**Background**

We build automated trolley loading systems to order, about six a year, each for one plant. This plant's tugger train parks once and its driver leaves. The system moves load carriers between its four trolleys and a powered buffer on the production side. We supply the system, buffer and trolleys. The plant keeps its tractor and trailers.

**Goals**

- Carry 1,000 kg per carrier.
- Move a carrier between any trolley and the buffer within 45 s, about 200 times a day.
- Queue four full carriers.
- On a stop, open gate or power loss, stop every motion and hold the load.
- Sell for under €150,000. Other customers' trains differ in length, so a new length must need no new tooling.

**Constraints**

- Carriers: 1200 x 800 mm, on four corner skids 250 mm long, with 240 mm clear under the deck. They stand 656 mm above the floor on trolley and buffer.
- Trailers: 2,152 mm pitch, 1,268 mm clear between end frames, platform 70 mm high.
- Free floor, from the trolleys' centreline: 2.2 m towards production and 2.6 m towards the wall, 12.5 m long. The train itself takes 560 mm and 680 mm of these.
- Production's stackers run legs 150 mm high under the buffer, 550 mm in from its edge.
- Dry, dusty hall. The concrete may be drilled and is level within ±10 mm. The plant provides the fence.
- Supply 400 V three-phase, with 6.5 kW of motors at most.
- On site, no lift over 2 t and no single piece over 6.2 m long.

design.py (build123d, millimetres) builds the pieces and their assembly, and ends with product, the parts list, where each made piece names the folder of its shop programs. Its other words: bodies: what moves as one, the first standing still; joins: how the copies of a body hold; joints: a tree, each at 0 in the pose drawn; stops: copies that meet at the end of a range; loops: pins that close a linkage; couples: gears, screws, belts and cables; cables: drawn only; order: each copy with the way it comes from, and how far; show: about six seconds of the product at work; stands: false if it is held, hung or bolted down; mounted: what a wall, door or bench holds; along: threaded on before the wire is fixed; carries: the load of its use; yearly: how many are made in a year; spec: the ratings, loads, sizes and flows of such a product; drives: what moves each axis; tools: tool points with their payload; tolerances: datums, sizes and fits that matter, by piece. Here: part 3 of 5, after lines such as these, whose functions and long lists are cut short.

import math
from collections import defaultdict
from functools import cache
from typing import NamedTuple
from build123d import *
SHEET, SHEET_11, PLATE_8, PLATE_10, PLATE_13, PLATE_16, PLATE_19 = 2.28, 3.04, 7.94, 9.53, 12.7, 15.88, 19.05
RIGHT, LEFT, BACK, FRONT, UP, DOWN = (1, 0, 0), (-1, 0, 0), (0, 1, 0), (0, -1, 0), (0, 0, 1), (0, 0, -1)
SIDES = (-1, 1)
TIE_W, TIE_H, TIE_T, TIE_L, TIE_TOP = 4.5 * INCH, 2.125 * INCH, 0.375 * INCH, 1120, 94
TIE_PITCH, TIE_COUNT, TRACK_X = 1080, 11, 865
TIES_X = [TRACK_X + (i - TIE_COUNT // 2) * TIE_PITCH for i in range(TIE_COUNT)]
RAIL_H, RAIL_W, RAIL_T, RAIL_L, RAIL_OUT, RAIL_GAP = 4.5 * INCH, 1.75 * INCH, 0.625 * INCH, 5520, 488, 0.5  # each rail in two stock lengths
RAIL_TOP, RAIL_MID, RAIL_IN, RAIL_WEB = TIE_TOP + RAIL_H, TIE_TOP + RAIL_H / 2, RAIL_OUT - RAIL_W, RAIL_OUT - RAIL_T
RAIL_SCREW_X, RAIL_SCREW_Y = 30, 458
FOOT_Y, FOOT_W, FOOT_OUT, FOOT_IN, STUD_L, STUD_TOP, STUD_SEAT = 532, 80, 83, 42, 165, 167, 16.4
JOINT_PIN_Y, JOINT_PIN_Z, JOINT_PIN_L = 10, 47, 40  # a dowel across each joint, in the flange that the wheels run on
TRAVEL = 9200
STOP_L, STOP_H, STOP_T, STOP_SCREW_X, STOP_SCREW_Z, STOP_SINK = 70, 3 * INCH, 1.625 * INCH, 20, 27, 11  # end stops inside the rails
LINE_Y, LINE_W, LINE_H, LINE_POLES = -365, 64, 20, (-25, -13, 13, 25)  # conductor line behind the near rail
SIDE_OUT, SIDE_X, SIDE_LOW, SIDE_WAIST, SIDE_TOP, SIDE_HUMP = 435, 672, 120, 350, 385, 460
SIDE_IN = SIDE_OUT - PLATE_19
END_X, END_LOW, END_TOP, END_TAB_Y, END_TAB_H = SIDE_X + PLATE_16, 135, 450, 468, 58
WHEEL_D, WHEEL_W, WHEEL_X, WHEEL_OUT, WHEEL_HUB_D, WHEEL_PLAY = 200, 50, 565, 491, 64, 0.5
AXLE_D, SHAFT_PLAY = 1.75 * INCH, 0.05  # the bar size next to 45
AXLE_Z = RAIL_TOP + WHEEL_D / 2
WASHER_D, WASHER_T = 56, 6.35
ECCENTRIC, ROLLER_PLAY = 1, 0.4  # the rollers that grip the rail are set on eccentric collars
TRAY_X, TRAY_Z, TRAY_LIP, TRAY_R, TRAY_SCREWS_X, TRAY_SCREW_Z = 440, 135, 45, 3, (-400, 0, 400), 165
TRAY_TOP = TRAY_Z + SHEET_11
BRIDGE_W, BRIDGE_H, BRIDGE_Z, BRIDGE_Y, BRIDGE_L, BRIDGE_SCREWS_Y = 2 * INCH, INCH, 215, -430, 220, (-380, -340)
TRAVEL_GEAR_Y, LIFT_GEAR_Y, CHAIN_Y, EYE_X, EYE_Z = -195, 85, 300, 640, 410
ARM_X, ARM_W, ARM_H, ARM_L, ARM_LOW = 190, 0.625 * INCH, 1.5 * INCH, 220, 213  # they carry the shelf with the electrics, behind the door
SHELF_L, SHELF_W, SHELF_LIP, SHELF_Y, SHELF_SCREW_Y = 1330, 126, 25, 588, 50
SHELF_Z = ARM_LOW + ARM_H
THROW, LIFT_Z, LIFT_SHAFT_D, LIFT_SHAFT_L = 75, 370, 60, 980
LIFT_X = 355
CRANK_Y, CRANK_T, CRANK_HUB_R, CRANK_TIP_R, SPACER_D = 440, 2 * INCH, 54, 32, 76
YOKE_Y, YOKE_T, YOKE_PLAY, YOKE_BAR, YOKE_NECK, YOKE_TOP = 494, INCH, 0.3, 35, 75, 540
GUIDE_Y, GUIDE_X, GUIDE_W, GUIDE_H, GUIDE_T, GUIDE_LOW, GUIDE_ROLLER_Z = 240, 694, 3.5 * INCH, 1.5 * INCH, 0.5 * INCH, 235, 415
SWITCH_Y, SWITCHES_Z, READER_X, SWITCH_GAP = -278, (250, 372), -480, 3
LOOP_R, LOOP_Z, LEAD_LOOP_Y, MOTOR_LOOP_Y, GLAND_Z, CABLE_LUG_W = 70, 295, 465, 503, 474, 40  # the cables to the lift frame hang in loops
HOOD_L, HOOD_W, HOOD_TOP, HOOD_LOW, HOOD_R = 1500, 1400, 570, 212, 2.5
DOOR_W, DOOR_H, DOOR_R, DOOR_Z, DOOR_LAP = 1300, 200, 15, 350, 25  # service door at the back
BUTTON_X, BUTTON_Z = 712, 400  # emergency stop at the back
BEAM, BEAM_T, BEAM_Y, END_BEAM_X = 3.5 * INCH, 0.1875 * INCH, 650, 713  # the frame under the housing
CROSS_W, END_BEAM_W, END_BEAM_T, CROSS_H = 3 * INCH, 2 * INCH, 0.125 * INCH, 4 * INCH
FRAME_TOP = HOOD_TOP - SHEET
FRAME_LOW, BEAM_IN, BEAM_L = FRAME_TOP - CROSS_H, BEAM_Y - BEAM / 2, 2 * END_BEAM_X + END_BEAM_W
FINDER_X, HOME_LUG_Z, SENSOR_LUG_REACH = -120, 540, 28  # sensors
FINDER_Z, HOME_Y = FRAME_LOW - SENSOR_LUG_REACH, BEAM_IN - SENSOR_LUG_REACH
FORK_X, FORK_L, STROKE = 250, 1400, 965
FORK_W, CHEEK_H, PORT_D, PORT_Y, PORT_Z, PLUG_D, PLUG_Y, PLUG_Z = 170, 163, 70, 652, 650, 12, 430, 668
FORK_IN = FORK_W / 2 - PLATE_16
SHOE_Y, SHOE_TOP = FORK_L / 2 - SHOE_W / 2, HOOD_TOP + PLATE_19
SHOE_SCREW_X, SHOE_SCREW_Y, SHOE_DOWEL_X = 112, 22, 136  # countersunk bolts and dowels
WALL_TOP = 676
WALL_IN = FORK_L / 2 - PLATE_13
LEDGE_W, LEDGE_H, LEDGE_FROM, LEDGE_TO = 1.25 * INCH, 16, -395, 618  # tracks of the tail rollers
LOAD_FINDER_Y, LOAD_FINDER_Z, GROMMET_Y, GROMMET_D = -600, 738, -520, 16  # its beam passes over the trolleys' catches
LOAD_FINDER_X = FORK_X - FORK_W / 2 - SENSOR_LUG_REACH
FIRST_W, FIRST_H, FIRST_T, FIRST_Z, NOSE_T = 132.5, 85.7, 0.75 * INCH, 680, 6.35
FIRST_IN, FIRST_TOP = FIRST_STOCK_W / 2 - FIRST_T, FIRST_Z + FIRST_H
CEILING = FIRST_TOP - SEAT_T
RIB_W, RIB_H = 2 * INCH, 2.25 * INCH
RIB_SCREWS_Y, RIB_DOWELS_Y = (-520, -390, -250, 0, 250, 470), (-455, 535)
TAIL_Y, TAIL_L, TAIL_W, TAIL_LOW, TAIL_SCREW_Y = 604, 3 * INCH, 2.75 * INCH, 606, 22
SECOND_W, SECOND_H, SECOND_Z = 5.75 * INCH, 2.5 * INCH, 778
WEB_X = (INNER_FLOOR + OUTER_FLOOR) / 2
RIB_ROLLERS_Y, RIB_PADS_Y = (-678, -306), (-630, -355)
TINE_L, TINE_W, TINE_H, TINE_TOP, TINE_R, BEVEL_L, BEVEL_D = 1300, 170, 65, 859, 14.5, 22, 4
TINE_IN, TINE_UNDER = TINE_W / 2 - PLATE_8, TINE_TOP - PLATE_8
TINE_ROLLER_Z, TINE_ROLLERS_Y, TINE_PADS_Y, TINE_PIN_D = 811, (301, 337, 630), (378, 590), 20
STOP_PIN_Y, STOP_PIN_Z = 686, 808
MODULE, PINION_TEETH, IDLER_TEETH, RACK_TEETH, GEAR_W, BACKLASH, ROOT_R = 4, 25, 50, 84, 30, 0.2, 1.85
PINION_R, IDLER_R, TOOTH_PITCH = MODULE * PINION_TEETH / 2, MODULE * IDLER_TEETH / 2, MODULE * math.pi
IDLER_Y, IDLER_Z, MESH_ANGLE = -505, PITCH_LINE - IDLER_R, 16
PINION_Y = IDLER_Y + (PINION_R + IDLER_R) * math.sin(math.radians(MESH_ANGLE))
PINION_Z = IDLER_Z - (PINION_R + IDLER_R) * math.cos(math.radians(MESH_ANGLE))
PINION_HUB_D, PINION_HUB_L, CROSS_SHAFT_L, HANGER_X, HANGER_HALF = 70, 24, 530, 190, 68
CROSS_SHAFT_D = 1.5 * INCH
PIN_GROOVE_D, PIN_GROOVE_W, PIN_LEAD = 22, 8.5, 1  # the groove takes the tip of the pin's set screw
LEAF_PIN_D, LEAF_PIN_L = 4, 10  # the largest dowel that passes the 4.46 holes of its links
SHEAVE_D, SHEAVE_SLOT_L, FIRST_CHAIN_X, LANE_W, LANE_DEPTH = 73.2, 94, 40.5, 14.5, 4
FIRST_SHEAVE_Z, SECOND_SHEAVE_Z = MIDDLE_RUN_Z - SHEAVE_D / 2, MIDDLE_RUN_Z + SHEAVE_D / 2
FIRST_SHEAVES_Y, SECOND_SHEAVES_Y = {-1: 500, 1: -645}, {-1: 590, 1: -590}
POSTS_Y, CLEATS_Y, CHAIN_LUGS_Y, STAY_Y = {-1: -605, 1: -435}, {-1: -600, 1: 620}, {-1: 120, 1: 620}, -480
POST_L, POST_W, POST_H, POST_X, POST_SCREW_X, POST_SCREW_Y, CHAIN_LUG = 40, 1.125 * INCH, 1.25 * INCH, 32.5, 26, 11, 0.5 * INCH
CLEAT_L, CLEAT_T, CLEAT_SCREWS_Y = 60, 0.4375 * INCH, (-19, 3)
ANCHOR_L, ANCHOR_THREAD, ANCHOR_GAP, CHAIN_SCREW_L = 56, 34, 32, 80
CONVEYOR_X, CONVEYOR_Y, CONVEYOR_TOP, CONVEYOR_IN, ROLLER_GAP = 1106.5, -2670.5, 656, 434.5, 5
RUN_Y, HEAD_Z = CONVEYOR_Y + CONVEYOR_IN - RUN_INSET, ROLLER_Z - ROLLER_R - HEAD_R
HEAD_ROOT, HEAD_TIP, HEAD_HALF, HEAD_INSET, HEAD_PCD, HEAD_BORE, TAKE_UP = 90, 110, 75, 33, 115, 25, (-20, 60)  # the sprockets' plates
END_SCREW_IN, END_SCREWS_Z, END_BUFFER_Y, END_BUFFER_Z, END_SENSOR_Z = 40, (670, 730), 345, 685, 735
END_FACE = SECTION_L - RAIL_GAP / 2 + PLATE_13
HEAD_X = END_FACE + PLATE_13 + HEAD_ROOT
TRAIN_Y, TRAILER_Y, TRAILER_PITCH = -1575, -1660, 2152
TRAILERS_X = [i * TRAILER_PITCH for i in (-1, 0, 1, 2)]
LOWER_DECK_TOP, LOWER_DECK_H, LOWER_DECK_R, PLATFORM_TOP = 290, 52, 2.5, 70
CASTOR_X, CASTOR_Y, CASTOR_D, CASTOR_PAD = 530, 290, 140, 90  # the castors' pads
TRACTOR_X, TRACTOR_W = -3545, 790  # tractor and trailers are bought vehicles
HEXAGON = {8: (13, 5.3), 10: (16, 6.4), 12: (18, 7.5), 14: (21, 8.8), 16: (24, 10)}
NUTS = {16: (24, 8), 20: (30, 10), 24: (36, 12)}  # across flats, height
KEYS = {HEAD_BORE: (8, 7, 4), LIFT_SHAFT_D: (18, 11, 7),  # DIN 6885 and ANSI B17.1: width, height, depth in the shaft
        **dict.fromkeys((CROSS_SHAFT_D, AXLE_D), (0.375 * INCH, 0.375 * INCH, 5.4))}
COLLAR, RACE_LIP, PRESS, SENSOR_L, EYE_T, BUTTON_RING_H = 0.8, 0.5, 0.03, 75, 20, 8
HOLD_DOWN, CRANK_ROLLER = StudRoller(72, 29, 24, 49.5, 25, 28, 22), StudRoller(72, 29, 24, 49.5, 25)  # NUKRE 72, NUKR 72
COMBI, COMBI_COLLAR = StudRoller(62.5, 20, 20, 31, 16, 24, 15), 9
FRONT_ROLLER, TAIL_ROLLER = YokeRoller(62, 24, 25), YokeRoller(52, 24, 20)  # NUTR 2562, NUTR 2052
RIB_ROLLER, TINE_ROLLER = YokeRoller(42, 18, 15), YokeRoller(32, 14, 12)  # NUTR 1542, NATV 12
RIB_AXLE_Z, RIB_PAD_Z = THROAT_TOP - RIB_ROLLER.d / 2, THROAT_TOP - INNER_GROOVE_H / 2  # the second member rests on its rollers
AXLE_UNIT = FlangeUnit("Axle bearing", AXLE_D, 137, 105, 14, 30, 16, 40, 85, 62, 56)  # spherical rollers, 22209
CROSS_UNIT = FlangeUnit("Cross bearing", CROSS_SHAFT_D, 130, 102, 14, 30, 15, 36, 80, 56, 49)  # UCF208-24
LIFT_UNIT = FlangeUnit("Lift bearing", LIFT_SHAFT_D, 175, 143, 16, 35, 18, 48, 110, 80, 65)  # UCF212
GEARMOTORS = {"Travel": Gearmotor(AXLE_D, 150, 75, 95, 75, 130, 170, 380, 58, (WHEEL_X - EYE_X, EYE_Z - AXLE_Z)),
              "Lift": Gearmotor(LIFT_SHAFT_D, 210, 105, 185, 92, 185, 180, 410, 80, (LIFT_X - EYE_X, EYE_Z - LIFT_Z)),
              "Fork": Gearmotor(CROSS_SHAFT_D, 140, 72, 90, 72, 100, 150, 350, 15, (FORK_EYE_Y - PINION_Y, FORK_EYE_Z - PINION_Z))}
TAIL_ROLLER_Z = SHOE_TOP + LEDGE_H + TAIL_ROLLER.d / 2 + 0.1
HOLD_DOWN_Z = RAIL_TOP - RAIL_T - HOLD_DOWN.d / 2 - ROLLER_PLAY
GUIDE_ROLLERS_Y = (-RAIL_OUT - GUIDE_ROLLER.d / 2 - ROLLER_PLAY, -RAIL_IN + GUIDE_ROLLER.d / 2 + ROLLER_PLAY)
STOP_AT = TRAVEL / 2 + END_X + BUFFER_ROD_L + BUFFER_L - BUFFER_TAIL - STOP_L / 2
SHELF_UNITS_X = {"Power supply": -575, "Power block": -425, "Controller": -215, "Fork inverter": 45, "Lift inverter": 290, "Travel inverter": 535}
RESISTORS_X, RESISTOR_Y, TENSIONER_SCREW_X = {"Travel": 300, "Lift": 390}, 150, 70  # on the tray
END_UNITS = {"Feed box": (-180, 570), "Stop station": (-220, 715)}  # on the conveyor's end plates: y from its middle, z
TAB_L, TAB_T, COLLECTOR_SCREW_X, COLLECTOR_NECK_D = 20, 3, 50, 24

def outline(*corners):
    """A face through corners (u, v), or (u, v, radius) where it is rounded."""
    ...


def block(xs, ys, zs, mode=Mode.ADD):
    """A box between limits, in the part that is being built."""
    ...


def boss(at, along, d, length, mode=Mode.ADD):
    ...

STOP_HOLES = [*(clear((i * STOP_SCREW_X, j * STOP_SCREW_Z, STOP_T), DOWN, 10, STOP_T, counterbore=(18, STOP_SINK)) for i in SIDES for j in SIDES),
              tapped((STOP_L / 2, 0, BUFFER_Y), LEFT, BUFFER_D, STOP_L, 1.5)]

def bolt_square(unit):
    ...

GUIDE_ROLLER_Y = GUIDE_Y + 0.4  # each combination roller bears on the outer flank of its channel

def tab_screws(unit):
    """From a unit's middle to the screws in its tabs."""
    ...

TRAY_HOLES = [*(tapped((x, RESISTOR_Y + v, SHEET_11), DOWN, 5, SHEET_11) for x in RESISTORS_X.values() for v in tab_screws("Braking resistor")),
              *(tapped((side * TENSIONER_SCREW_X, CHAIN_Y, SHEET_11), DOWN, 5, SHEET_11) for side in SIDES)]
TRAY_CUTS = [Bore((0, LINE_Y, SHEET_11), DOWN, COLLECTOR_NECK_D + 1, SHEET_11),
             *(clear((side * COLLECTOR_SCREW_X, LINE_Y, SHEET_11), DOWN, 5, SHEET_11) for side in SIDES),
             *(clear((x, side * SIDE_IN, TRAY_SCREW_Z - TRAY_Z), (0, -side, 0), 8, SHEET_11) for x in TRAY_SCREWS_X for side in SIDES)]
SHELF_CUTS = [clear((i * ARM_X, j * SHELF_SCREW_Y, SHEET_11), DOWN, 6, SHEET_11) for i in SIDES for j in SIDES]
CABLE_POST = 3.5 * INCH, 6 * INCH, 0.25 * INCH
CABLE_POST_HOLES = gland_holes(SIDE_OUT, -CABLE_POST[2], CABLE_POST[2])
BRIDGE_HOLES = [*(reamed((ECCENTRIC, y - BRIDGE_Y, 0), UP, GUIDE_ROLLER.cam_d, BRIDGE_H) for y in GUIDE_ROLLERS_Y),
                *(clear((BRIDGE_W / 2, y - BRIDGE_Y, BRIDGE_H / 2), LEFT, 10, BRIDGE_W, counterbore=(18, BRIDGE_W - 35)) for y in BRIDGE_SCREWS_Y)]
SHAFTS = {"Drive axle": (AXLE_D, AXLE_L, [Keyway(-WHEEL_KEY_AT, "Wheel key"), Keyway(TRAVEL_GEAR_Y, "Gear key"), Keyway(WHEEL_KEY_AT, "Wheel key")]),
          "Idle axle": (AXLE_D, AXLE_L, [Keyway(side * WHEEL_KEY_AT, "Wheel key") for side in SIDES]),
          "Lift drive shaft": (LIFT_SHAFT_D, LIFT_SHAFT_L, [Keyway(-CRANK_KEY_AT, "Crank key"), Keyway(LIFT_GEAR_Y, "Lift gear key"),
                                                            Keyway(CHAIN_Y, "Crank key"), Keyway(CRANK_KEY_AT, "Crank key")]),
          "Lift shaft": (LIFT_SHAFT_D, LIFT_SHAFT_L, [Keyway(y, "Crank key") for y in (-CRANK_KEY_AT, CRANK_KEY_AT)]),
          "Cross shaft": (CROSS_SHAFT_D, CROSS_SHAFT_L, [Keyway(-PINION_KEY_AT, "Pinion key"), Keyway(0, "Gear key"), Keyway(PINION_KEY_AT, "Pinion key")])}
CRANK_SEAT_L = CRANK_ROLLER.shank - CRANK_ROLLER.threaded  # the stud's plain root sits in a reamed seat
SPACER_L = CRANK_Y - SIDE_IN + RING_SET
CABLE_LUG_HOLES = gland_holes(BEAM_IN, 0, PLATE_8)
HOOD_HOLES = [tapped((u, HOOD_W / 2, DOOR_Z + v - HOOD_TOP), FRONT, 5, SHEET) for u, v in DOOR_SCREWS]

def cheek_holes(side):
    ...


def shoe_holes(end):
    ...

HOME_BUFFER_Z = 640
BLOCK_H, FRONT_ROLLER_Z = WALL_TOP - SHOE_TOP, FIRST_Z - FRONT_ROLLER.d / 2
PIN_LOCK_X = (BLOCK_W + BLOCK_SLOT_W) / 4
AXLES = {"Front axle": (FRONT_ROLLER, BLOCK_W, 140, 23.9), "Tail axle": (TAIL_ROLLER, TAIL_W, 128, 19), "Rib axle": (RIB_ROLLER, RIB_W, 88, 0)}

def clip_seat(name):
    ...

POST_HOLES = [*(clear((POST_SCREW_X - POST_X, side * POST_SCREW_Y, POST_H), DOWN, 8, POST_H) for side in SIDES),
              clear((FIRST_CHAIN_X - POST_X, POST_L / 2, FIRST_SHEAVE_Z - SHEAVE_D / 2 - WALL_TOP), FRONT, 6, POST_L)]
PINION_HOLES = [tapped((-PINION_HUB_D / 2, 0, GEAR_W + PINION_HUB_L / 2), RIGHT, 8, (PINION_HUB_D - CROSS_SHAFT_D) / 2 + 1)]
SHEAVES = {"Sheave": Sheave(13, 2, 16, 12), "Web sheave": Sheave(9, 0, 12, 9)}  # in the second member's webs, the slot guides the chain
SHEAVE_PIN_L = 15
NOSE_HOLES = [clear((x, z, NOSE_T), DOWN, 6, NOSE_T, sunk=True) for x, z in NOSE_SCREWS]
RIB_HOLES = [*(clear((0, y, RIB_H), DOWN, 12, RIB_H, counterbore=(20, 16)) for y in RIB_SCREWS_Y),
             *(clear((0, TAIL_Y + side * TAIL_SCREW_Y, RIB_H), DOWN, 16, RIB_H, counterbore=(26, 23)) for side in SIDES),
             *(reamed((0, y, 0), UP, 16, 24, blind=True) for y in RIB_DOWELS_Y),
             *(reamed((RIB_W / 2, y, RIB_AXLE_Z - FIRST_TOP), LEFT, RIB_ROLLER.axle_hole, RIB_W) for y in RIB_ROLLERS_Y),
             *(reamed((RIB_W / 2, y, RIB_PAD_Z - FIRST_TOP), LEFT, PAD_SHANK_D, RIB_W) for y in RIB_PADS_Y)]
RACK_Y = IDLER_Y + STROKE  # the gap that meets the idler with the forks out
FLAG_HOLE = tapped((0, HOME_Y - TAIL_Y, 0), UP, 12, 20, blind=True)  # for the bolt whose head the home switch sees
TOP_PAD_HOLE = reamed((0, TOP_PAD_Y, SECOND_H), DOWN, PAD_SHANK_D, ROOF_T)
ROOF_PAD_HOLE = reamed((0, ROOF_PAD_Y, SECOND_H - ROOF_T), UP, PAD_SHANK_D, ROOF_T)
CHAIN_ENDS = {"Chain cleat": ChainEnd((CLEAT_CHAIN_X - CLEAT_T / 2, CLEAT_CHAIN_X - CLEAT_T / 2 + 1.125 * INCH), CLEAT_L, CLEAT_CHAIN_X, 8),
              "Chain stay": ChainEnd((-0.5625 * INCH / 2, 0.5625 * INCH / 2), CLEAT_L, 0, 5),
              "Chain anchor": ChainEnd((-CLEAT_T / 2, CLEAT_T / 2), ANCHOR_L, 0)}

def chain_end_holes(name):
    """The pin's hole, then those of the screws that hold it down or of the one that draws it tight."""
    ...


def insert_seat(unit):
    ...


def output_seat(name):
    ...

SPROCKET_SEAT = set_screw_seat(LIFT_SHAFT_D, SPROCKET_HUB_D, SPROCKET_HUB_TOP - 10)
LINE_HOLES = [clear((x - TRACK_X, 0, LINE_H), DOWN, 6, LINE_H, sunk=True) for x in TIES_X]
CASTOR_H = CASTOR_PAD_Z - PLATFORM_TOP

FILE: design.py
@cache
def make_castor():
    axle = CASTOR_D / 2 - CASTOR_H
    with BuildPart() as castor:
        boss((0, 0, 0), UP, 16, 15)
        boss((0, 0, 0), DOWN, 84, 24)
        for side in SIDES:
            extrude(Plane.YZ.offset(side * 28) * outline((-34, -24), (34, -24), (16, axle - 16, 12), (-16, axle - 16, 12)), 2, both=True)
        boss((-33, 0, axle), RIGHT, 18, 66)
        with Locations(Plane((0, 0, axle), z_dir=RIGHT)):
            Cylinder(CASTOR_D / 2, 44)
        for side in SIDES:
            with BuildSketch(Plane.YZ.offset(side * 22)):
                with Locations((0, axle)):
                    Circle(CASTOR_D / 2 - 16)
                    Circle(22, mode=Mode.SUBTRACT)
            extrude(amount=-side * 12, mode=Mode.SUBTRACT)
    return castor.part


BOW_X, BOW_TIP_X, BOW_HALF, BOW_STRAIGHT, BOW_T, BOW_LOW, BOW_TOP = 634, 745, 470, 170, 30, 345, 400
HITCH_X, HITCH_Z, DRAWBAR_T = 775, 250, 12
PLATFORM_Y, POST_T, RIM_H = {-1: -BOW_HALF, 1: 545}, 22, 15
CHOCK_AT, CHOCK_L, CHOCK_H = 54, 70, 25  # sprung chocks behind the castors lock the trolley in its place


@cache
def make_trailer():
    """A tugger trailer, open to both sides, with guide bows at its ends, a hitch pin behind and a drawbar in front."""
    with BuildPart() as trailer:
        block((-BOW_X, BOW_X), PLATFORM_Y.values(), (PLATFORM_TOP - 8, PLATFORM_TOP))
        block((-BOW_X, BOW_X), (-40, 40), (PLATFORM_TOP, 150))
        for end in SIDES:
            with BuildSketch(Plane.XY.offset(BOW_LOW)):
                with BuildLine():
                    for x, tip in ((BOW_X, BOW_TIP_X), (BOW_X + BOW_T, BOW_TIP_X + 14)):
                        Line((end * x, -BOW_STRAIGHT), (end * x, BOW_STRAIGHT))
                        for side in SIDES:
                            TangentArc((end * x, side * BOW_STRAIGHT), (end * tip, side * BOW_HALF), tangent=(0, side))
                    for side in SIDES:
                        Line((end * BOW_TIP_X, side * BOW_HALF), (end * (BOW_TIP_X + 14), side * BOW_HALF))
                make_face()
            extrude(amount=BOW_TOP - BOW_LOW)
            block((end * BOW_X, end * (BOW_X + POST_T)), PLATFORM_Y.values(), (PLATFORM_TOP - 8, PLATFORM_TOP + RIM_H))
            block((end * (BOW_X + 6), end * (BOW_X + 92)), (-58, 58), (PLATFORM_TOP - 8, BOW_TOP))
            block((end * (BOW_X + 6), end * (BOW_X + 66)), (-70, 70), (PLATFORM_TOP - 8, BOW_TOP))
            block((end * (BOW_X + 36), end * (BOW_X + 84)), (-42, 42), (PLATFORM_TOP + 100, BOW_TOP), Mode.SUBTRACT)
            block((end * (BOW_X + 90), end * (BOW_X + 104)), (-42, 42), (HITCH_Z - 50, BOW_LOW - 10))
            for side in SIDES:
                block((end * (BOW_TIP_X + 2), end * (BOW_TIP_X + 18)), (side * (BOW_HALF - 14), side * (BOW_HALF + 4)), (BOW_LOW - 45, BOW_TOP))
                extrude(Plane.XY.offset(BOW_LOW - 45) * outline((end * (BOW_TIP_X + 16), side * BOW_HALF), (end * (BOW_X + 10), PLATFORM_Y[side]),
                                                               (end * (BOW_X + 10), side * (BOW_HALF - 190)), (end * (BOW_TIP_X + 4), side * (BOW_HALF - 190))), 10, dir=UP)
                block((end * BOW_X, end * (BOW_X + POST_T)), (PLATFORM_Y[side] - side * 60, PLATFORM_Y[side]), (PLATFORM_TOP, BOW_LOW - 40))
                nose = TRAIN_Y - TRAILER_Y + side * (CASTOR_Y - CHOCK_AT)
                extrude(Plane.YZ.offset(end * CASTOR_X) * outline((nose, PLATFORM_TOP), (nose, PLATFORM_TOP + CHOCK_H), (nose - side * CHOCK_L, PLATFORM_TOP)), 20, both=True)
        for side in SIDES:
            boss((0, side * 300, 100), (0, side, 0), 200, 60)
        block((40, 52), (BOW_HALF, BOW_HALF + 290), (PLATFORM_TOP + 40, 230))
        block((40, 52), (BOW_HALF, BOW_HALF + 50), (PLATFORM_TOP - 8, 230))
        block((BOW_X + 100, HITCH_X), (-22, 22), (HITCH_Z + DRAWBAR_T + 4, HITCH_Z + 45))
        boss((BOW_X + 110, -40, HITCH_Z + 30), BACK, 14, 80, Mode.SUBTRACT)
        boss((HITCH_X, 0, HITCH_Z + DRAWBAR_T + 4), UP, 62, 42)
        boss((HITCH_X, 0, HITCH_Z - 30), UP, 24, 50)
        boss((HITCH_X, 0, HITCH_Z + 30), UP, 40, 40, Mode.SUBTRACT)
        with BuildSketch(Plane.XY.offset(HITCH_Z)):
            with Locations(((HITCH_X - TRAILER_PITCH - BOW_X - 60) / 2, 0)):
                SlotCenterToCenter(TRAILER_PITCH - HITCH_X - BOW_X - 60, 64)
            with Locations((HITCH_X - TRAILER_PITCH, 0)):
                Circle(14, mode=Mode.SUBTRACT)
        extrude(amount=DRAWBAR_T)
    return trailer.part

@cache
def make_tractor():
    """A stand-on tow tractor."""
    half, hitch = TRACTOR_W / 2, TRAILERS_X[0] + HITCH_X - TRAILER_PITCH - TRACTOR_X
    with BuildPart() as tractor:
        with BuildSketch(Plane.XY.offset(80)):
            with BuildLine():
                Polyline((-305, -half), (0, -half), (0, half), (-305, half))
                ThreePointArc((-305, half), (-245, 0), (-305, -half))
            make_face()
        extrude(amount=1165)
        with BuildPart(mode=Mode.PRIVATE) as bumper:
            with BuildSketch(Plane.YZ):
                with Locations((0, 362)):
                    RectangleRounded(TRACTOR_W - 30, 585, 85)
            extrude(amount=100)
            fillet(bumper.faces().sort_by(Axis.X)[-1].edges(), 55)
            with BuildSketch(Plane.YZ.offset(10)):
                with Locations((0, 440)):
                    RectangleRounded(470, 290, 70)
            extrude(amount=100, mode=Mode.SUBTRACT)
            fillet(bumper.faces().sort_by(Axis.X)[-1].inner_wires()[0].edges(), 12)
        add(bumper.part)
        block((0, 28), (-55, 55), (385, 504))
        for z in (385, 490):
            with BuildSketch(Plane.XY.offset(z)):
                SlotCenterPoint((30, 0), (10, 0), 110)
                with Locations((55, 0)):
                    Circle(12, mode=Mode.SUBTRACT)
            extrude(amount=14)
        block((hitch - 45, 200), (-50, 50), (0, HITCH_Z + 30), Mode.SUBTRACT)
        boss((hitch, 0, HITCH_Z - 30), UP, 24, 70)
        block((-800, -200), (-half, half), (80, 230))
        with BuildSketch(Plane.XY.offset(80)):
            with Locations((-1175, 0)):
                RectangleRounded(840, TRACTOR_W, 60)
        extrude(amount=1140)
        fillet(tractor.edges().filter_by_position(Axis.Z, 1219, 1221), 55)
        boss((-1350, -45, 125), BACK, 250, 90)
        for side in SIDES:
            boss((-170, side * (half - 20), 125), (0, -side, 0), 250, 80)
    return tractor.part


# ---------------------------------------------------------------- where the copies stand, and the order of assembly

places, bodies, joins, joints, couples, screws = defaultdict(list), defaultdict(list, ground=[]), [], [], [], {}


def at(point, z=UP, x=None):
    return Location(Plane(point, z_dir=z, x_dir=x))


def mouth(place, hole, back=0.0):
    """The place of what goes into a hole of a placed piece, back from its mouth."""
    return place * at(Vector(hole.at) - Vector(hole.along) * back, -Vector(hole.along))


def axis(place, way=UP):
    return [round(v, 5) for v in (place * Pos(way)).position - place.position]


def spot(place):
    return [round(v, 3) for v in place.position]


def copy(piece, body, *where):
    names = [f"{piece}-{len(places[piece]) + i + 1}" for i in range(len(where))]
    places[piece] += where
    bodies[body] += names
    return names


def put(names, way=UP, travel=100):
    return {"put": names, "from": list(way), "travel": travel}


def fit(piece, body, where, travel=100):
    """Copies that come in along their own axes: one step for each direction."""
    ways = defaultdict(list)
    for place, name in zip(where, copy(piece, body, *where)):
        ways[tuple(axis(place))].append(name)
    return [put(names, way, travel) for way, names in ways.items()]


def screw(kind, d, length, body, where, spare=3):
    screws[name := f"{kind} M{d}x{length}"] = kind, d, length
    return fit(name, body, where, length + spare)


def join(how, firsts, seconds):
    joins.extend([a, b, how] for a in firsts for b in seconds)


def group(name, steps, way=UP, travel=400):
    return [{"group": name, "steps": steps}, put([f"@{name}"], way, travel)]


def hinge(name, on, place, **more):
    joints.append({"name": name, "type": "hinge", "on": on, "moves": name, "at": spot(place), "axis": axis(place), **more})


def slide(name, on, moves, point, way, ends, **more):
    joints.append({"name": name, "type": "slide", "on": on, "moves": moves, "at": list(point), "axis": list(way), "range": list(ends), **more})


def rollers(piece, body, where, travel=60, fixed="stud"):
    """Track rollers: the fixed part belongs to the body, and the ring turns on it."""
    steps = []
    for place in where:
        name = f"{piece.lower()} {len(places[piece]) + 1}"
        hinge(name, body, place)
        steps.append(put(copy(f"{piece} {fixed}", body, place) + copy(piece, name, place), axis(place), travel))
    return steps


def behind(where, depth):
    """The places on the far side of a wall."""
    return [place * at((0, 0, -depth), DOWN) for place in where]


def yoke_rollers(piece, body, axle, where, travel=40):
    steps = rollers(piece, body, where, travel, "race")
    join("press", [step["put"][0] for step in steps], axle)
    return steps


def pressed(piece, body, owner, where, travel):
    steps = fit(piece, body, where, travel)
    join("press", [name for step in steps for name in step["put"]], owner)
    return steps


def roller_pair(name, body, owner, centre):
    """An axle pressed through its owner, with a roller on either end."""
    piece = f"{name} axle"
    _, width, length, groove_d = AXLES[piece]
    steps = pressed(piece, body, owner, [centre * at((0, 0, 0), RIGHT)], length + 20)
    axle = steps[0]["put"]
    steps += yoke_rollers(f"{name} roller", body, axle, [centre * at((side * width / 2, 0, 0), (side, 0, 0)) for side in SIDES])
    for side in SIDES * bool(groove_d):
        steps += fit(f"{name} circlip", body, [centre * at((side * clip_seat(piece), 0, 0), (side, 0, 0), BACK)], 25)
        join("snap", steps[-1]["put"], axle)
    return steps


def roll(piece, d, drive, way, contacts):
    """The last rollers fitted are turned by tracks that move along way; a contact is the track, and the side on which it lies."""
    for number, (track, side) in enumerate(contacts, len(places[piece]) - len(contacts) + 1):
        sense = Vector(axis(places[piece][number - 1])).dot(Vector(side).cross(Vector(way)))
        couples.append({"follows": f"{piece.lower()} {number}", "drive": drive, "ratio": sense * math.degrees(2 / d), "friction": True, "between": [f"{piece}-{number}", track]})


def key(piece, body, place, shaft):
    return put(copy(piece, body, place * Pos(shaft / 2 - KEYS[shaft][2], 0, 0)), axis(place, RIGHT), 20)


def keys(name, body, place):
    d, _, keyways = SHAFTS[name]
    return [key(keyway.key, body, place * Pos(0, 0, keyway.at), d) for keyway in keyways]


def set_screw(body, place, seat, bore):
    """An M8 set screw whose tip bears on the shaft."""
    return screw("Set screw", 8, 10, body, [place * at(((SHAFT_PLAY - bore) / 2 - 10, 0, seat.at[2]), LEFT)])


def bearing_unit(unit, frame, body, place, turn=0):
    """Slides a flange unit onto its shaft, and locks it."""
    names = copy(f"{unit.name} housing", frame, place) + copy(f"{unit.name} insert", body, place * Rot(0, 0, turn))
    return [put(names, axis(place, DOWN), 200), *set_screw(body, place * Rot(0, 0, turn), insert_seat(unit), unit.bore)]


def bearing_bolts(unit, frame, units):
    seats = [place * Pos(u, v, unit.flange) for place in units for u, v in bolt_square(unit)]
    return [step for seat in seats for step in screw("Bolt", unit.bolt, unit.bolt_l, frame, [seat], unit.height - unit.flange + 2)]


def gearmotor(name, frame, body, place, output, way):
    names = copy(f"{name} gearmotor", frame, place) + copy(f"{name} gear output", body, output)
    return [put(names, way, 950), *set_screw(body, output, output_seat(name), GEARMOTORS[name].bore)]


def torque_lug(name, place, toward):
    """The places of a gearmotor's lug, which lies behind its arm, and of its bolt."""
    gear_ = GEARMOTORS[name]
    eye = place * Pos(*gear_.eye, -gear_.width / 2 - 12)
    return at((eye * Pos(0, 0, -PLATE_16)).position, axis(place), toward), eye * Pos(0, 0, EYE_T)


def mount(label, body):
    """An electric unit and the screws in its tabs; in 3 mm sheet they are tightened to 2 N m."""
    name, place = UNITS_AT[label]
    return [*fit(name, body, [place], 150), *screw("Cap screw", 5, 10 if body == "ground" else 6, body, [place * Pos(0, y, TAB_T) for y in tab_screws(name)])]


def glands(body, owner_at, holes):
    return [step for piece, hole in zip(("Lead gland", "Motor cable gland"), holes) for step in fit(piece, body, [mouth(owner_at, hole)], 20)]


def lay_track():
    near, far = ([Pos(x, side * FOOT_Y, 0) for x in TIES_X] for side in SIDES)
    feet, line = near + far, Pos(TRACK_X, LINE_Y, TIE_TOP)
    ladder = [put(copy("Tie", "ground", *(Pos(x, 0, TIE_TOP) for x in TIES_X)))]
    for side in SIDES:
        left, right = (copy("Right-hand rail" if end == side else "Left-hand rail", "ground",
                            at((TRACK_X + end * RAIL_L / 2, side * RAIL_OUT, RAIL_MID), UP, (-side, 0, 0))) for end in SIDES)
        pin = at((TRACK_X - JOINT_PIN_L / 2, side * (RAIL_OUT - JOINT_PIN_Y), RAIL_MID + JOINT_PIN_Z), RIGHT)
        ladder += [put(left, UP, 150), *pressed(f"Pin 10x{JOINT_PIN_L}", "ground", left, [pin], 30), {"put": right, "path": [[30, 0, 0], [0, 0, 150]]}]
    ladder += screw("Cap screw", 12, 25, "ground", [at((x + i * RAIL_SCREW_X, side * RAIL_SCREW_Y, TIE_TOP - TIE_T), DOWN) for x in TIES_X for side in SIDES for i in SIDES])
    plates = copy("Foot plate", "ground", *near) + copy("Anchor plate", "ground", *far)
    steps = [put(plates), *screw("Stud", 16, STUD_L, "ground", [foot * Pos(0, 0, STUD_TOP) for foot in feet]),
             *fit("Thin nut M16", "ground", [foot * Pos(0, 0, TIE_TOP - TIE_T - NUTS[16][1]) for foot in feet]), *group("track", ladder, UP, 200),
             *fit("Thin nut M16", "ground", [foot * Pos(0, 0, TIE_TOP) for foot in feet]),
             put(copy("Conductor line", "ground", line), UP, 150), *screw("Sunk screw", 6, 25, "ground", [mouth(line, hole) for hole in LINE_HOLES]),
             put(tape := copy("Code tape", "ground", Pos(TRACK_X, -RAIL_WEB, RAIL_MID)), BACK, 40)]
    joins.extend([f"Stud M16x{STUD_L}-{i}", plate, "weld"] for i, plate in enumerate(plates, 1))
    join("glue", tape, ["Right-hand rail-1", "Left-hand rail-1"])
    return steps


def close_track():
    steps = []
    for side in SIDES:
        for end in SIDES:
            stop = at((TRACK_X + end * STOP_AT, side * RAIL_WEB, RAIL_MID), (0, -side, 0), (-end, 0, 0))
            parts = [put(copy("End stop", "ground", stop)), *fit("Track buffer", "ground", [mouth(stop, STOP_HOLES[-1])], 90)]
            steps += [*group(f"end stop {len(places['End stop'])}", parts, axis(stop), 50),
                      *screw("Cap screw", 10, 45, "ground", [mouth(stop, hole, -STOP_SINK) for hole in STOP_HOLES[:-1]], STOP_SINK + 3)]
    return steps


TRAVEL_GEAR_AT = at((WHEEL_X, TRAVEL_GEAR_Y, AXLE_Z), BACK, LEFT)
LIFT_GEAR_AT = at((-LIFT_X, LIFT_GEAR_Y, LIFT_Z), FRONT, RIGHT)
FORK_GEAR_AT = at((0, PINION_Y, PINION_Z), RIGHT, BACK)
READER_AT = at((READER_X, -RAIL_WEB + 22, RAIL_MID), FRONT)
SWITCHES_AT = [at((SWITCH_GAP - GUIDE_X, SWITCH_Y, z), LEFT) for z in SWITCHES_Z]
FINDER_AT = at((FINDER_X, -BEAM_Y - 24, FINDER_Z), FRONT)
HOME_AT = Pos(FORK_X, HOME_Y, TAIL_LOW - HEXAGON[12][1] - SWITCH_GAP)
LOAD_FINDER_AT = at((LOAD_FINDER_X, LOAD_FINDER_Y - 25, LOAD_FINDER_Z), FRONT)
BUTTON_AT = at((BUTTON_X, HOOD_W / 2, BUTTON_Z), BACK)


def on_end_plate(end, y, z, depth=PLATE_13):
    """A place that looks outward, so far from the inner face of one of the conveyor's end plates."""
    return at((CONVEYOR_X + end * (END_FACE + depth), CONVEYOR_Y + y, z), (end, 0, 0), UP)


ENDS = {"left": -1, "right": 1}
END_SENSORS_AT = {hand: on_end_plate(end, -END_BUFFER_Y, END_SENSOR_Z, -15) * Rot(180, 0, 0) for hand, end in ENDS.items()}
# Each electric unit: its piece and its place
UNITS_AT = {**{name: (name, at((x, SHELF_Y, SHELF_Z + SHEET_11), UP, FRONT)) for name, x in SHELF_UNITS_X.items()},
            **{f"{name} resistor": ("Braking resistor", Pos(x, RESISTOR_Y, TRAY_TOP)) for name, x in RESISTORS_X.items()},
            **{f"{hand} station": ("Stop station", on_end_plate(end, *END_UNITS["Stop station"])) for hand, end in ENDS.items()},
            "Feed box": ("Feed box", on_end_plate(1, *END_UNITS["Feed box"]))}


def build_axle(end):
    name = "Drive axle" if end > 0 else "Idle axle"
    body, axle = name.lower(), at((end * WHEEL_X, 0, AXLE_Z), BACK, DOWN)
    hinge(body, "carriage", axle)
    first_key, *other_keys, last_key = keys(name, body, axle)
    steps, units = [put(copy(name, body, axle)), *other_keys], []
    if end > 0:
        steps += gearmotor("Travel", "carriage", body, TRAVEL_GEAR_AT, axle * Pos(0, 0, TRAVEL_GEAR_Y), FRONT)
    for side, end_key in zip(SIDES, (first_key, last_key)):
        units.append(at((end * WHEEL_X, side * SIDE_IN, AXLE_Z), (0, -side, 0), DOWN))
        face = at((end * WHEEL_X, side * WHEEL_OUT, AXLE_Z), (0, side, 0))
        steps += [*bearing_unit(AXLE_UNIT, "carriage", body, units[-1]), end_key,
                  put(wheel := copy("Wheel", body, at(face.position, (0, -side, 0), DOWN)), axis(face)),
                  *fit("End washer", body, [face * Pos(0, 0, WHEEL_PLAY)]), *screw("Bolt", 12, 25, body, [face * Pos(0, 0, WHEEL_PLAY + WASHER_T)])]
    couples.append({"follows": body, "drive": "travel", "ratio": math.degrees(2 / WHEEL_D), "friction": True, "between": [wheel[0], "Left-hand rail-2"]})
    return [*group(body, steps), *bearing_bolts(AXLE_UNIT, "carriage", units)]


def build_lift_shaft(end):
    name, body = ("Lift drive shaft", "eccentric") if end < 0 else ("Lift shaft", "second eccentric")
    shaft = at((end * LIFT_X, 0, LIFT_Z), BACK, UP)
    hinge(body, "carriage", shaft * Rot(180, 0, 0), **({"range": [0, 180]} if end < 0 else {}))  # this way round, the chain's upper strand pulls
    first_key, *inner_keys, last_key = keys(name, body, shaft)
    steps, units, sprocket = [put(bar := copy(name, body, shaft))], [], at((end * LIFT_X, CHAIN_Y, LIFT_Z), FRONT, UP)
    if end < 0:
        steps += [inner_keys[0], *gearmotor("Lift", "carriage", body, LIFT_GEAR_AT, at(LIFT_GEAR_AT.position, FRONT, UP), BACK),
                  inner_keys[1], put(copy("Sprocket", body, sprocket), BACK, 250), *set_screw(body, sprocket, SPROCKET_SEAT, LIFT_SHAFT_D)]
    else:
        steps.append(put(timing := copy("Timing sprocket", body, sprocket), BACK, 250))
        join("press", timing, bar)  # the cones of its bush, drawn up once the cranks are in phase, make the interference
    for side, end_key in zip(SIDES, (first_key, last_key)):
        out = (0, side, 0)
        units.append(at((end * LIFT_X, side * SIDE_IN, LIFT_Z), (0, -side, 0), UP))
        steps += [*bearing_unit(LIFT_UNIT, "carriage", body, units[-1]), *fit("Crank spacer", body, [at((end * LIFT_X, side * (CRANK_Y - SPACER_L), LIFT_Z), out)]),
                  end_key, put(crank := copy("Crank", body, at((end * LIFT_X, side * CRANK_Y, LIFT_Z), out, UP)), out)]
        join("press", crank, bar)
    return [*group(body, steps), *bearing_bolts(LIFT_UNIT, "carriage", units)]


def build_carriage():
    slide("travel", "ground", "carriage", (0, 0, RAIL_TOP), RIGHT, (TRACK_X - TRAVEL / 2, TRACK_X + TRAVEL / 2), after={"reach": -STROKE})  # only with the forks home
    sides = copy("Chassis side", "carriage", Pos(0, -SIDE_OUT, 0), Pos(0, SIDE_IN, 0))
    ends = copy("Chassis end", "carriage", Pos(-END_X, 0, 0), Pos(SIDE_X, 0, 0))
    lugs, lug_bolts = zip(torque_lug("Lift", LIFT_GEAR_AT, LEFT), torque_lug("Travel", TRAVEL_GEAR_AT, RIGHT))
    lugs = copy("Torque lug", "carriage", *lugs)
    join("weld", sides, ends)  # MAG fillet welds, as in all the frames
    joins.extend([lug, end, "weld"] for lug, end in zip(lugs, ends))
    arms = copy("Shelf arm", "carriage", *(Pos(side * ARM_X, SIDE_OUT, ARM_LOW) for side in SIDES))
    post = copy("Cable post", "carriage", post_at := Pos(LOOP_R, SIDE_OUT, GLAND_Z + CABLE_POST[2]))
    join("weld", sides[1:], arms + post)
    tray = Pos(0, 0, TRAY_Z)
    hold_downs = [at((end * WHEEL_X, side * SIDE_OUT, HOLD_DOWN_Z), (0, side, 0), RIGHT) for end in SIDES for side in SIDES]
    combis = [at((end * END_X, side * GUIDE_ROLLER_Y, GUIDE_ROLLER_Z), (end, 0, 0), UP) for end in SIDES for side in SIDES]
    steps = [put(sides), put(ends[:1], LEFT), put(ends[1:], RIGHT), put(lugs), put(arms + post, BACK), put(copy("Tray", "carriage", tray), DOWN),
             *screw("Bolt", 8, 16, "carriage", [mouth(tray, hole, -SHEET_11) * Rot(180, 0, 0) for hole in TRAY_CUTS[3:]]),
             put(copy("Collector", "carriage", tray * Pos(0, LINE_Y, 0)), DOWN, 60), *screw("Cap screw", 5, 10, "carriage", [mouth(tray, hole) for hole in TRAY_CUTS[1:3]]),
             *mount("Travel resistor", "carriage"), *mount("Lift resistor", "carriage"), *fit("Chain tensioner", "carriage", [Pos(0, CHAIN_Y, TRAY_TOP)]),
             *screw("Cap screw", 5, 6, "carriage", [mouth(tray, hole, TAB_T) for hole in TRAY_HOLES[-2:]]), *glands("carriage", post_at, CABLE_POST_HOLES),
             *rollers("Hold-down roller", "carriage", hold_downs),
             *fit("Roller washer", "carriage", behind([place * Pos(ECCENTRIC, 0, 0) for place in hold_downs], PLATE_19), 40),
             *fit("Thin nut M24x1.5", "carriage", behind(hold_downs, PLATE_19 + WASHER_T), 40),
             *rollers("Combination roller", "carriage", combis), *fit("Thin nut M20x1.5", "carriage", behind(combis, PLATE_16), 20),
             *fit("Lift switch", "carriage", SWITCHES_AT), *fit("Code reader", "carriage", [READER_AT])]
    for end in SIDES:
        bridge = Pos(end * (END_X + BRIDGE_W / 2), BRIDGE_Y, BRIDGE_Z + BRIDGE_H / 2) * Rot(0, 90 - 90 * end, 0) * Pos(0, 0, -BRIDGE_H / 2)
        guides = [at((bridge.position.X, y, BRIDGE_Z), DOWN, (end, 0, 0)) for y in GUIDE_ROLLERS_Y]
        steps += [put(copy("Guide bridge", "carriage", bridge), (end, 0, 0)),
                  *screw("Cap screw", 10, 50, "carriage", [mouth(bridge, hole, -hole.counterbore[1]) for hole in BRIDGE_HOLES[2:]]),
                  *rollers("Guide roller", "carriage", guides), *fit("Thin nut M20x1.5", "carriage", behind(guides, BRIDGE_H), 20), *build_axle(end)]
    steps += [*build_lift_shaft(-1), *build_lift_shaft(1), *screw("Bolt", 16, 35, "carriage", lug_bolts),
              {"put": copy("Lift chain", "carriage", at((0, CHAIN_Y, LIFT_Z), FRONT, RIGHT)), "in_place": "wound"}]
    couples.append({"follows": "second eccentric", "drive": "eccentric", "between": ["Timing sprocket-1", "Sprocket-1"], "belt": "Lift chain-1"})
    return group("carriage", steps, RIGHT, TRACK_X + RAIL_L + 800)


# The pinion stands so that one of its gaps meets the idler's nearest tooth
IDLER_LAG = (MESH_ANGLE - 180) % (360 / IDLER_TEETH)
PINION_PHASE = 90 + MESH_ANGLE + IDLER_LAG * IDLER_TEETH / PINION_TEETH + 180 / PINION_TEETH
PINION_TOOTH = Vector(BACK).rotate(Axis.X, PINION_PHASE)
MESH_WAY = tuple(round(v, 5) for v in Vector(UP).rotate(Axis.X, MESH_ANGLE))


def build_cross_shaft():
    body, shaft = "cross shaft", at((0, PINION_Y, PINION_Z), RIGHT, PINION_TOOTH)
    hinge(body, "lift frame", shaft)
    first_key, gear_key, last_key = keys("Cross shaft", body, shaft)
    steps, units = [put(copy("Cross shaft", body, shaft)), gear_key, *gearmotor("Fork", "lift frame", body, FORK_GEAR_AT, shaft, RIGHT)], []
    for side, end_key in zip(SIDES, (first_key, last_key)):
        units.append(at((side * HANGER_X, PINION_Y, PINION_Z), (-side, 0, 0), BACK))
        pinion = at((side * (FORK_X + GEAR_W / 2), PINION_Y, PINION_Z), (-side, 0, 0), PINION_TOOTH)
        steps += [*bearing_unit(CROSS_UNIT, "lift frame", body, units[-1], -side * PINION_PHASE), end_key, put(copy("Pinion", body, pinion), (side, 0, 0)),
                  *set_screw(body, pinion, PINION_HOLES[0], CROSS_SHAFT_D)]
    return [*group(body, steps, BACK, 300), *bearing_bolts(CROSS_UNIT, "lift frame", units)]


def build_lift_frame():
    body, cross_z = "lift frame", FRAME_LOW + CROSS_H / 2
    slide("lift", "carriage", body, (0, 0, FRAME_LOW), UP, (0, 2 * THROW))
    beams = copy("Long beam", body, *(at((0, end * BEAM_Y, FRAME_LOW + BEAM / 2), UP, (end, 0, 0)) for end in SIDES))
    crosses = copy("Cross beam", body, *(Pos(side * LIFT_X, 0, cross_z) for side in SIDES))
    ends = copy("End beam", body, *(Pos(side * END_BEAM_X, 0, cross_z) for side in SIDES))
    join("weld", beams, crosses + ends)
    steps = [put(beams), put(crosses + ends, UP, 120)]
    for side, cross, end_beam, beam in zip(SIDES, crosses, ends, beams):
        yokes = copy("Yoke", body, *(at((side * LIFT_X, end * (YOKE_Y + YOKE_T / 2) + YOKE_T / 2, LIFT_Z - THROW), FRONT, RIGHT) for end in SIDES))
        guides = copy("Guide channel", body, *(at((side * (GUIDE_X + GUIDE_H), end * GUIDE_Y, GUIDE_LOW), UP, (0, side, 0)) for end in SIDES))
        pads = copy("Fork pad", body, *(Pos(x, side * SHOE_Y, FRAME_TOP - PLATE_13) for x in (-FORK_X, FORK_X)))
        join("weld", yokes, [cross])
        join("weld", guides, [end_beam])
        join("weld", pads, [beam])
        steps += [put(yokes + guides, DOWN, 120), put(pads)]
    roll("Combination roller", COMBI.d, "lift", UP, [(f"Guide channel-{i + 1}", (0, side, 0)) for i, side in enumerate(SIDES * 2)])
    lug, lug_bolt = torque_lug("Fork", FORK_GEAR_AT, FRONT)
    front = [*copy("Hanger", body, *(at((side * (HANGER_X + PLATE_16 / 2) - PLATE_16 / 2, PINION_Y, PINION_Z), RIGHT, BACK) for side in SIDES)), *copy("Torque lug", body, lug)]
    finder = copy("Sensor lug", body, at((FINDER_X, -BEAM_Y, FINDER_Z), BACK, UP))
    back = copy("Sensor lug", body, at((FORK_X, HOME_Y, HOME_LUG_Z), UP, BACK)) + copy("Cable lug", body, lug_at := Pos(-LOOP_R, BEAM_IN, GLAND_Z))
    join("weld", front + finder, beams[:1])
    join("weld", back, beams[1:])
    steps += [put(front, BACK), put(finder, DOWN), put(back, FRONT), *build_cross_shaft(), *screw("Bolt", 16, 35, body, [lug_bolt]),
              *fit("Trolley finder", body, [FINDER_AT]), *fit("Home switch", body, [HOME_AT]), *glands(body, lug_at, CABLE_LUG_HOLES)]
    steps = group(body, steps)
    for side, shaft in zip(SIDES, ("eccentric", "second eccentric")):
        studs = [at((side * LIFT_X, end * (CRANK_Y + CRANK_T), LIFT_Z - THROW), (0, end, 0), UP) for end in SIDES]
        locks = [stud * at((-CRANK_ROLLER.thread / 2 - 10, 0, -CRANK_SEAT_L / 2), LEFT) for stud in studs]
        steps += [*rollers("Crank roller", shaft, studs, 82),
                  *({"put": step["put"], "path": [[0, 0, -22], [-side * 65, 0, 0], [0, 0, 400]]} for step in screw("Set screw", 8, 10, shaft, locks))]
    return steps


def build_shelf():
    shelf = Pos(0, SHELF_Y, SHELF_Z)
    steps = [put(copy("Shelf", "carriage", shelf)), *(step for name in SHELF_UNITS_X for step in mount(name, "carriage"))]
    return [*group("shelf", steps, BACK, 200), *screw("Cap screw", 6, 16, "carriage", [mouth(shelf, hole) for hole in SHELF_CUTS])]


def build_housing():
    body, hood = "lift frame", Pos(0, 0, HOOD_TOP)
    top = copy("Hood", body, hood)
    ends = copy("Hood end", body, *(at((side * (HOOD_L - SHEET) / 2 - SHEET / 2, 0, 0), RIGHT, BACK) for side in SIDES))
    join("weld", top, ends)  # TIG corner welds, ground flush
    grommet = copy("Grommet", body, hood * Pos(LOAD_FINDER_X, GROMMET_Y, 0))
    join("snap", grommet, top)
    return [*group("housing", [put(top), put(ends[:1], LEFT), put(ends[1:], RIGHT), put(grommet, UP, 20)], UP, 500), *fit("Stop button", body, [BUTTON_AT]),
            {"put": copy("Button ring", body, BUTTON_AT * Pos(0, 0, -SHEET - BUTTON_RING_H)), "path": [[0, -50, 0], [0, 0, -240], [0, 150, 0]]},
            *fit("Door", body, [at((0, HOOD_W / 2, DOOR_Z), BACK, RIGHT)]),
            *screw("Button screw", 5, 6, body, [mouth(hood, hole, SHEET) for hole in HOOD_HOLES])]


def chain_end(name, body, place):
    """A cleat, stay or anchor, with its chain's pin."""
    piece, pin = copy(name, body, place), place * at((CHAIN_ENDS[name].chain_x + LEAF_PIN_L / 2, *chain_end_holes(name)[0].at[1:]), LEFT)
    return [put(piece), *pressed("Chain pin", body, piece, [pin], 20)]


def fixed_end(name, body, base, side, y, z, facing):
    """A cleat or stay on a face at height z that looks up (1) or down (-1)."""
    place = base * at((side * WEB_X, y, z), (0, 0, facing), (-facing * side, 0, 0))
    return [*group(f"{body}, {name.lower()} {side}", chain_end(name, body, place), axis(place), 30),
            *screw("Sunk screw", CHAIN_ENDS[name].screw, 20, body, [mouth(place, hole) for hole in chain_end_holes(name)[1:]])]


def tension_end(body, centre, side):
    """A screw through a post or lug draws the anchor up; a retainer keeps the screw in its place and lets it turn."""
    head, back = (centre * at((0, way * POST_L / 2, 0), (0, way, 0), RIGHT) for way in (side, -side))
    anchor = centre * at((0, -side * (POST_L / 2 + ANCHOR_GAP + ANCHOR_L / 2), -CLEAT_T / 2), UP, (-side, 0, 0))
    steps = fit("Chain screw", body, [head], CHAIN_SCREW_L + 3)
    return [*steps, *pressed("Screw retainer", body, steps[0]["put"], [back], 45),
            *group(f"{body}, anchor {len(places['Chain anchor']) + 1}", chain_end("Chain anchor", body, anchor), axis(back), 12)]


def sheave(piece, member, body, centre, way, pin, pin_at):
    """A sheave, bushed and dropped into its slot; its pin is pressed in from the side."""
    size, name = SHEAVES[piece], f"{piece.lower()} {len(places[piece]) + 1}"
    place = centre * at((-size.width / 2, 0, 0), RIGHT)
    hinge(name, body, place)
    wheel = copy(piece, name, place)
    return [*group(name, [put(wheel), *pressed(f"{piece} bush", name, wheel, [centre * at((-size.bush_l / 2, 0, 0), RIGHT)], 20)], way, 100),
            *pressed(pin, body, member, [pin_at], 50)]


def first_sheave(member, body, base, side):
    y = FIRST_SHEAVES_Y[side]
    return sheave("Sheave", member, body, base * Pos(side * FIRST_CHAIN_X, y, FIRST_SHEAVE_Z), DOWN,
                  "Pin 16x32", base * at((side * (FIRST_W / 2 - 32.5), y, FIRST_SHEAVE_Z), (side, 0, 0)))


def web_sheave(member, body, base, side):
    centre = base * Pos(side * WEB_X, SECOND_SHEAVES_Y[side], SECOND_SHEAVE_Z)
    return sheave("Web sheave", member, body, centre, UP, "Sheave pin", centre * at((-side * SHEAVE_PIN_L / 2, 0, 0), (side, 0, 0)))


def stop_pins(body, member, base, end):
    """The front ones stop the tine's rollers, the back ones the rib's too."""
    length = 40 if end > 0 else 26
    return pressed(f"Pin 10x{length}", body, member, [base * at((side * (SECOND_W / 2 - 0.5 - length), end * STOP_PIN_Y, STOP_PIN_Z), (side, 0, 0)) for side in SIDES], 60)

def build_fixed_member(hand, base):
    body = "lift frame"
    front_shoe = base * Pos(0, -SHOE_Y, HOOD_TOP)
    shoes = copy("Front shoe", body, front_shoe) + copy("Back shoe", body, base * Pos(0, SHOE_Y, HOOD_TOP))
    walls = copy("End wall", body, *(base * at((0, end * (WALL_IN + PLATE_13 / 2) + PLATE_13 / 2, SHOE_TOP), FRONT, RIGHT) for end in SIDES))
    steps, later = [put(shoes)], []
    for side, piece in zip(SIDES, ("Left cheek", "Right cheek")):
        place = base * Pos(side * FORK_IN, 0, SHOE_TOP)
        cheek = copy(piece, body, place)
        ledges = copy("Ledge", body, *(base * at((side * (FORK_IN - LEDGE_W / 2), (LEDGE_FROM + LEDGE_TO) / 2, TAIL_ROLLER_Z + level * (TAIL_ROLLER.d + LEDGE_H + 0.2) / 2),
                                                 (0, 0, -level), (-side, 0, 0)) for level in SIDES))
        join("weld", cheek, shoes + walls + ledges)
        parts = [put(cheek), put(ledges, (-side, 0, 0))]
        if (hand, side) == ("right", -1):
            parts.append(put(lug := copy("Finder lug", body, at((LOAD_FINDER_X, LOAD_FINDER_Y, LOAD_FINDER_Z), BACK, RIGHT)), LEFT))
            join("weld", lug, cheek)
            later += fit("Load finder", body, [LOAD_FINDER_AT])
        steps += group(f"{hand} fork, {piece.lower()}", parts)
        later += pressed("Side pad", body, cheek, [mouth(place, hole) for hole in cheek_holes(side)], 12)
    place, gear_at, name = base * Pos(0, 0, SHOE_TOP), base * at((-GEAR_W / 2, IDLER_Y, IDLER_Z), RIGHT, UP), f"{hand} idler"
    hinge(name, body, gear_at)
    carrier, idler = copy("Roller block", body, place), copy("Idler", name, gear_at)
    outer, inner = copy("Needle bearing", name, gear_at), copy("Needle bearing race", body, gear_at)
    pin = copy("Idler pin", body, base * at((0, IDLER_Y, IDLER_Z), RIGHT))
    join("press", outer, idler)
    # The pin slides in greased; its set screw goes into the groove with medium-strength thread lock
    carried = [put(carrier), *group(name, [put(idler), put(outer + inner, RIGHT, 40)], BACK, 250), put(pin, RIGHT),
               *screw("Set screw", 8, 10, body, [base * at((PIN_LOCK_X, IDLER_Y, IDLER_Z - PIN_GROOVE_D / 2 - 10), DOWN)], 15)]
    for side, y in POSTS_Y.items():
        post = base * at((side * POST_X, y, WALL_TOP), UP, (side, 0, 0))
        carried += [put(copy("Chain post", body, post)), *screw("Cap screw", 8, 45, body, [mouth(post, hole) for hole in POST_HOLES[:2]]),
                    *tension_end(body, base * Pos(side * FIRST_CHAIN_X, y, FIRST_SHEAVE_Z - SHEAVE_D / 2), side)]
    return [*steps, put(walls, UP, 170), {"group": f"{hand} roller block", "steps": carried}, {"put": [f"@{hand} roller block"], "path": [[0, 0, 250]]},
            *screw("Sunk screw", 12, 35, body, [mouth(front_shoe, hole) for hole in shoe_holes(-1)[5:]]),
            *roller_pair("Front", body, carrier, base * Pos(0, -PORT_Y, FRONT_ROLLER_Z)), *later], idler


def build_tine(body, base):
    tine = copy("Tine", body, base * Pos(0, 0, TINE_TOP))
    pins, pads = ([base * at((side * TINE_IN, y, TINE_ROLLER_Z), (-side, 0, 0)) for side in SIDES for y in ys] for ys in (TINE_ROLLERS_Y, TINE_PADS_Y))
    lugs = copy("Chain lug", body, *(base * at((side * WEB_X, y, TINE_UNDER), DOWN, RIGHT) for side, y in CHAIN_LUGS_Y.items()))
    steps = [put(tine), put(lugs, DOWN), *(welded := fit("Tine pin", body, pins, 12))]
    names = [name for step in welded for name in step["put"]]
    join("weld", tine, lugs + names)
    for name, place in zip(names, pins):
        steps += yoke_rollers("Tine roller", body, [name], [place], 20)
    for side, y in CHAIN_LUGS_Y.items():
        steps += tension_end(body, base * Pos(side * WEB_X, y, SECOND_SHEAVE_Z + SHEAVE_D / 2), side)
    return steps + pressed("Groove pad", body, tine, pads, 12)


def build_fork(hand, x):
    base = Pos(x, 0, 0)
    first, second, tine = (f"{hand} {member}" for member in ("first member", "second member", "tine"))
    reach = "reach" if hand == "right" else "left reach"
    first_at, second_at, tine_at = (base * Pos(0, -stage * STROKE, 0) for stage in (1, 2, 3))
    for name, on, moves, place in ((reach, "lift frame", first, first_at), (second, first, second, second_at), (tine, second, tine, tine_at)):
        slide(name, on, moves, spot(place * Pos(0, 0, FIRST_TOP)), FRONT, (-STROKE, 0))
    steps, idler = build_fixed_member(hand, base)

    tail_block = copy("Tail block", first, tail_at := first_at * Pos(0, TAIL_Y, TAIL_LOW))
    tail = [put(tail_block), *roller_pair("Tail", first, tail_block, first_at * Pos(0, TAIL_Y, TAIL_ROLLER_Z)), *screw("Bolt", 12, 16, first, [mouth(tail_at, FLAG_HOLE)])]
    steps += [{"group": f"{hand} tail", "steps": tail}, {"put": [f"@{hand} tail"], "path": [[0, WALL_IN - 1 - TAIL_L / 2 - TAIL_Y + STROKE, 0], [0, 0, 200]]},
              *fit("Home buffer", "lift frame", [base * at((0, WALL_IN, HOME_BUFFER_Z), FRONT)], 30)]

    rib_at, nose = first_at * Pos(0, 0, FIRST_TOP), first_at * at((0, NOSE_T - FORK_L / 2, FIRST_Z), FRONT, RIGHT)
    lower, rib = copy("First member", first, first_at * Pos(0, 0, FIRST_Z)), copy("Rib", first, rib_at)
    dowels = copy("Pin 16x40", first, *(first_at * Pos(0, y, FIRST_TOP - 18) for y in RIB_DOWELS_Y))
    rack = copy("Rack", first, first_at * Pos(0, RACK_Y, CEILING))
    join("press", dowels, lower)
    parts = [put(lower), put(dowels), put(rib), put(rack, DOWN), *screw("Cap screw", 12, 70, first, [mouth(rib_at, hole, -hole.counterbore[1]) for hole in RIB_HOLES[:6]]),
             *fit("Nose plate", first, [nose]), *screw("Sunk screw", 6, 16, first, [mouth(nose, hole) for hole in NOSE_HOLES]),
             *pressed("Rib pad", first, rib, [first_at * at((side * RIB_W / 2, y, RIB_PAD_Z), (side, 0, 0)) for side in SIDES for y in RIB_PADS_Y], 12)]
    for side, y in zip(SIDES, RIB_ROLLERS_Y):
        parts += [*fixed_end("Chain stay", first, first_at, side, STAY_Y, FIRST_TOP, 1), *first_sheave(lower, first, first_at, side),
                  *roller_pair("Rib", first, rib, first_at * Pos(0, y, RIB_AXLE_Z))]
    steps += [*group(first, parts), *screw("Cap screw", 16, 80, first, [mouth(rib_at, hole, -hole.counterbore[1]) for hole in RIB_HOLES[6:8]])]

    # The tine slides onto the second member from behind, and that onto the first; what would be in their way follows
    middle = copy("Second member", second, middle_at := second_at * Pos(0, 0, SECOND_Z))
    parts = [put(middle), *pressed("Top pad", second, middle, [mouth(middle_at, TOP_PAD_HOLE)], 12),
             *pressed("Roof pad", second, middle, [mouth(middle_at, ROOF_PAD_HOLE)], 65),
             *stop_pins(second, middle, second_at, -1), *web_sheave(middle, second, second_at, 1),
             *group(tine, build_tine(tine, tine_at), BACK, STROKE + FORK_L), *stop_pins(second, middle, second_at, 1), *web_sheave(middle, second, second_at, -1),
             *fixed_end("Chain cleat", second, second_at, 1, CLEATS_Y[1], SECOND_Z, -1)]
    steps += [{"group": second, "steps": parts}, {"put": [f"@{second}"], "path": [[0, FORK_L, 0], [0, 0, 200]]},
              *fixed_end("Chain cleat", second, second_at, -1, CLEATS_Y[-1], SECOND_Z, -1)]

    roll("Front roller", FRONT_ROLLER.d, reach, FRONT, [(*lower, UP) for _ in SIDES])
    roll("Rib roller", RIB_ROLLER.d, second, FRONT, [(*middle, UP) for _ in RIB_ROLLERS_Y for _ in SIDES])  # far out, the back ones change to the lower track
    turn, pinion, gears = math.degrees(1 / IDLER_R), f"Pinion-{1 + (hand == 'right')}", IDLER_TEETH / PINION_TEETH
    if hand == "right":
        couples.extend([{"follows": "right idler", "drive": reach, "ratio": turn, "between": idler + rack},
                        {"follows": "cross shaft", "drive": "right idler", "ratio": -gears, "between": [pinion, *idler]}])
    else:
        couples.extend([{"follows": "left idler", "drive": "cross shaft", "ratio": -1 / gears, "between": [*idler, pinion]},
                        {"follows": reach, "drive": "left idler", "ratio": 1 / turn, "between": rack + idler}])
    couples.extend([{"follows": second, "drive": reach, "ratio": 1, "cable": True}, {"follows": tine, "drive": second, "ratio": 1, "cable": True}])

    shoes = [base * Pos(0, end * SHOE_Y, HOOD_TOP) for end in SIDES]
    dowels = copy("Pull dowel", "lift frame", *(shoe * Pos(SHOE_DOWEL_X, 0, PLATE_19 - 33) for shoe in shoes))
    joins.extend([dowel, f"{end} shoe-{len(places['Back shoe'])}", "press"] for dowel, end in zip(dowels, ("Front", "Back")))
    return [*group(f"{hand} fork", steps, MESH_WAY, 200), put(dowels, UP, 40),
            *screw("Sunk screw", 16, 35, "lift frame", [mouth(shoe, hole) for shoe in shoes for hole in shoe_holes(1)[:4]])]


HEADS_AT = {end: at((CONVEYOR_X + end * HEAD_X, RUN_Y - HEAD_INSET, HEAD_Z), BACK, (end, 0, 0)) for end in SIDES}
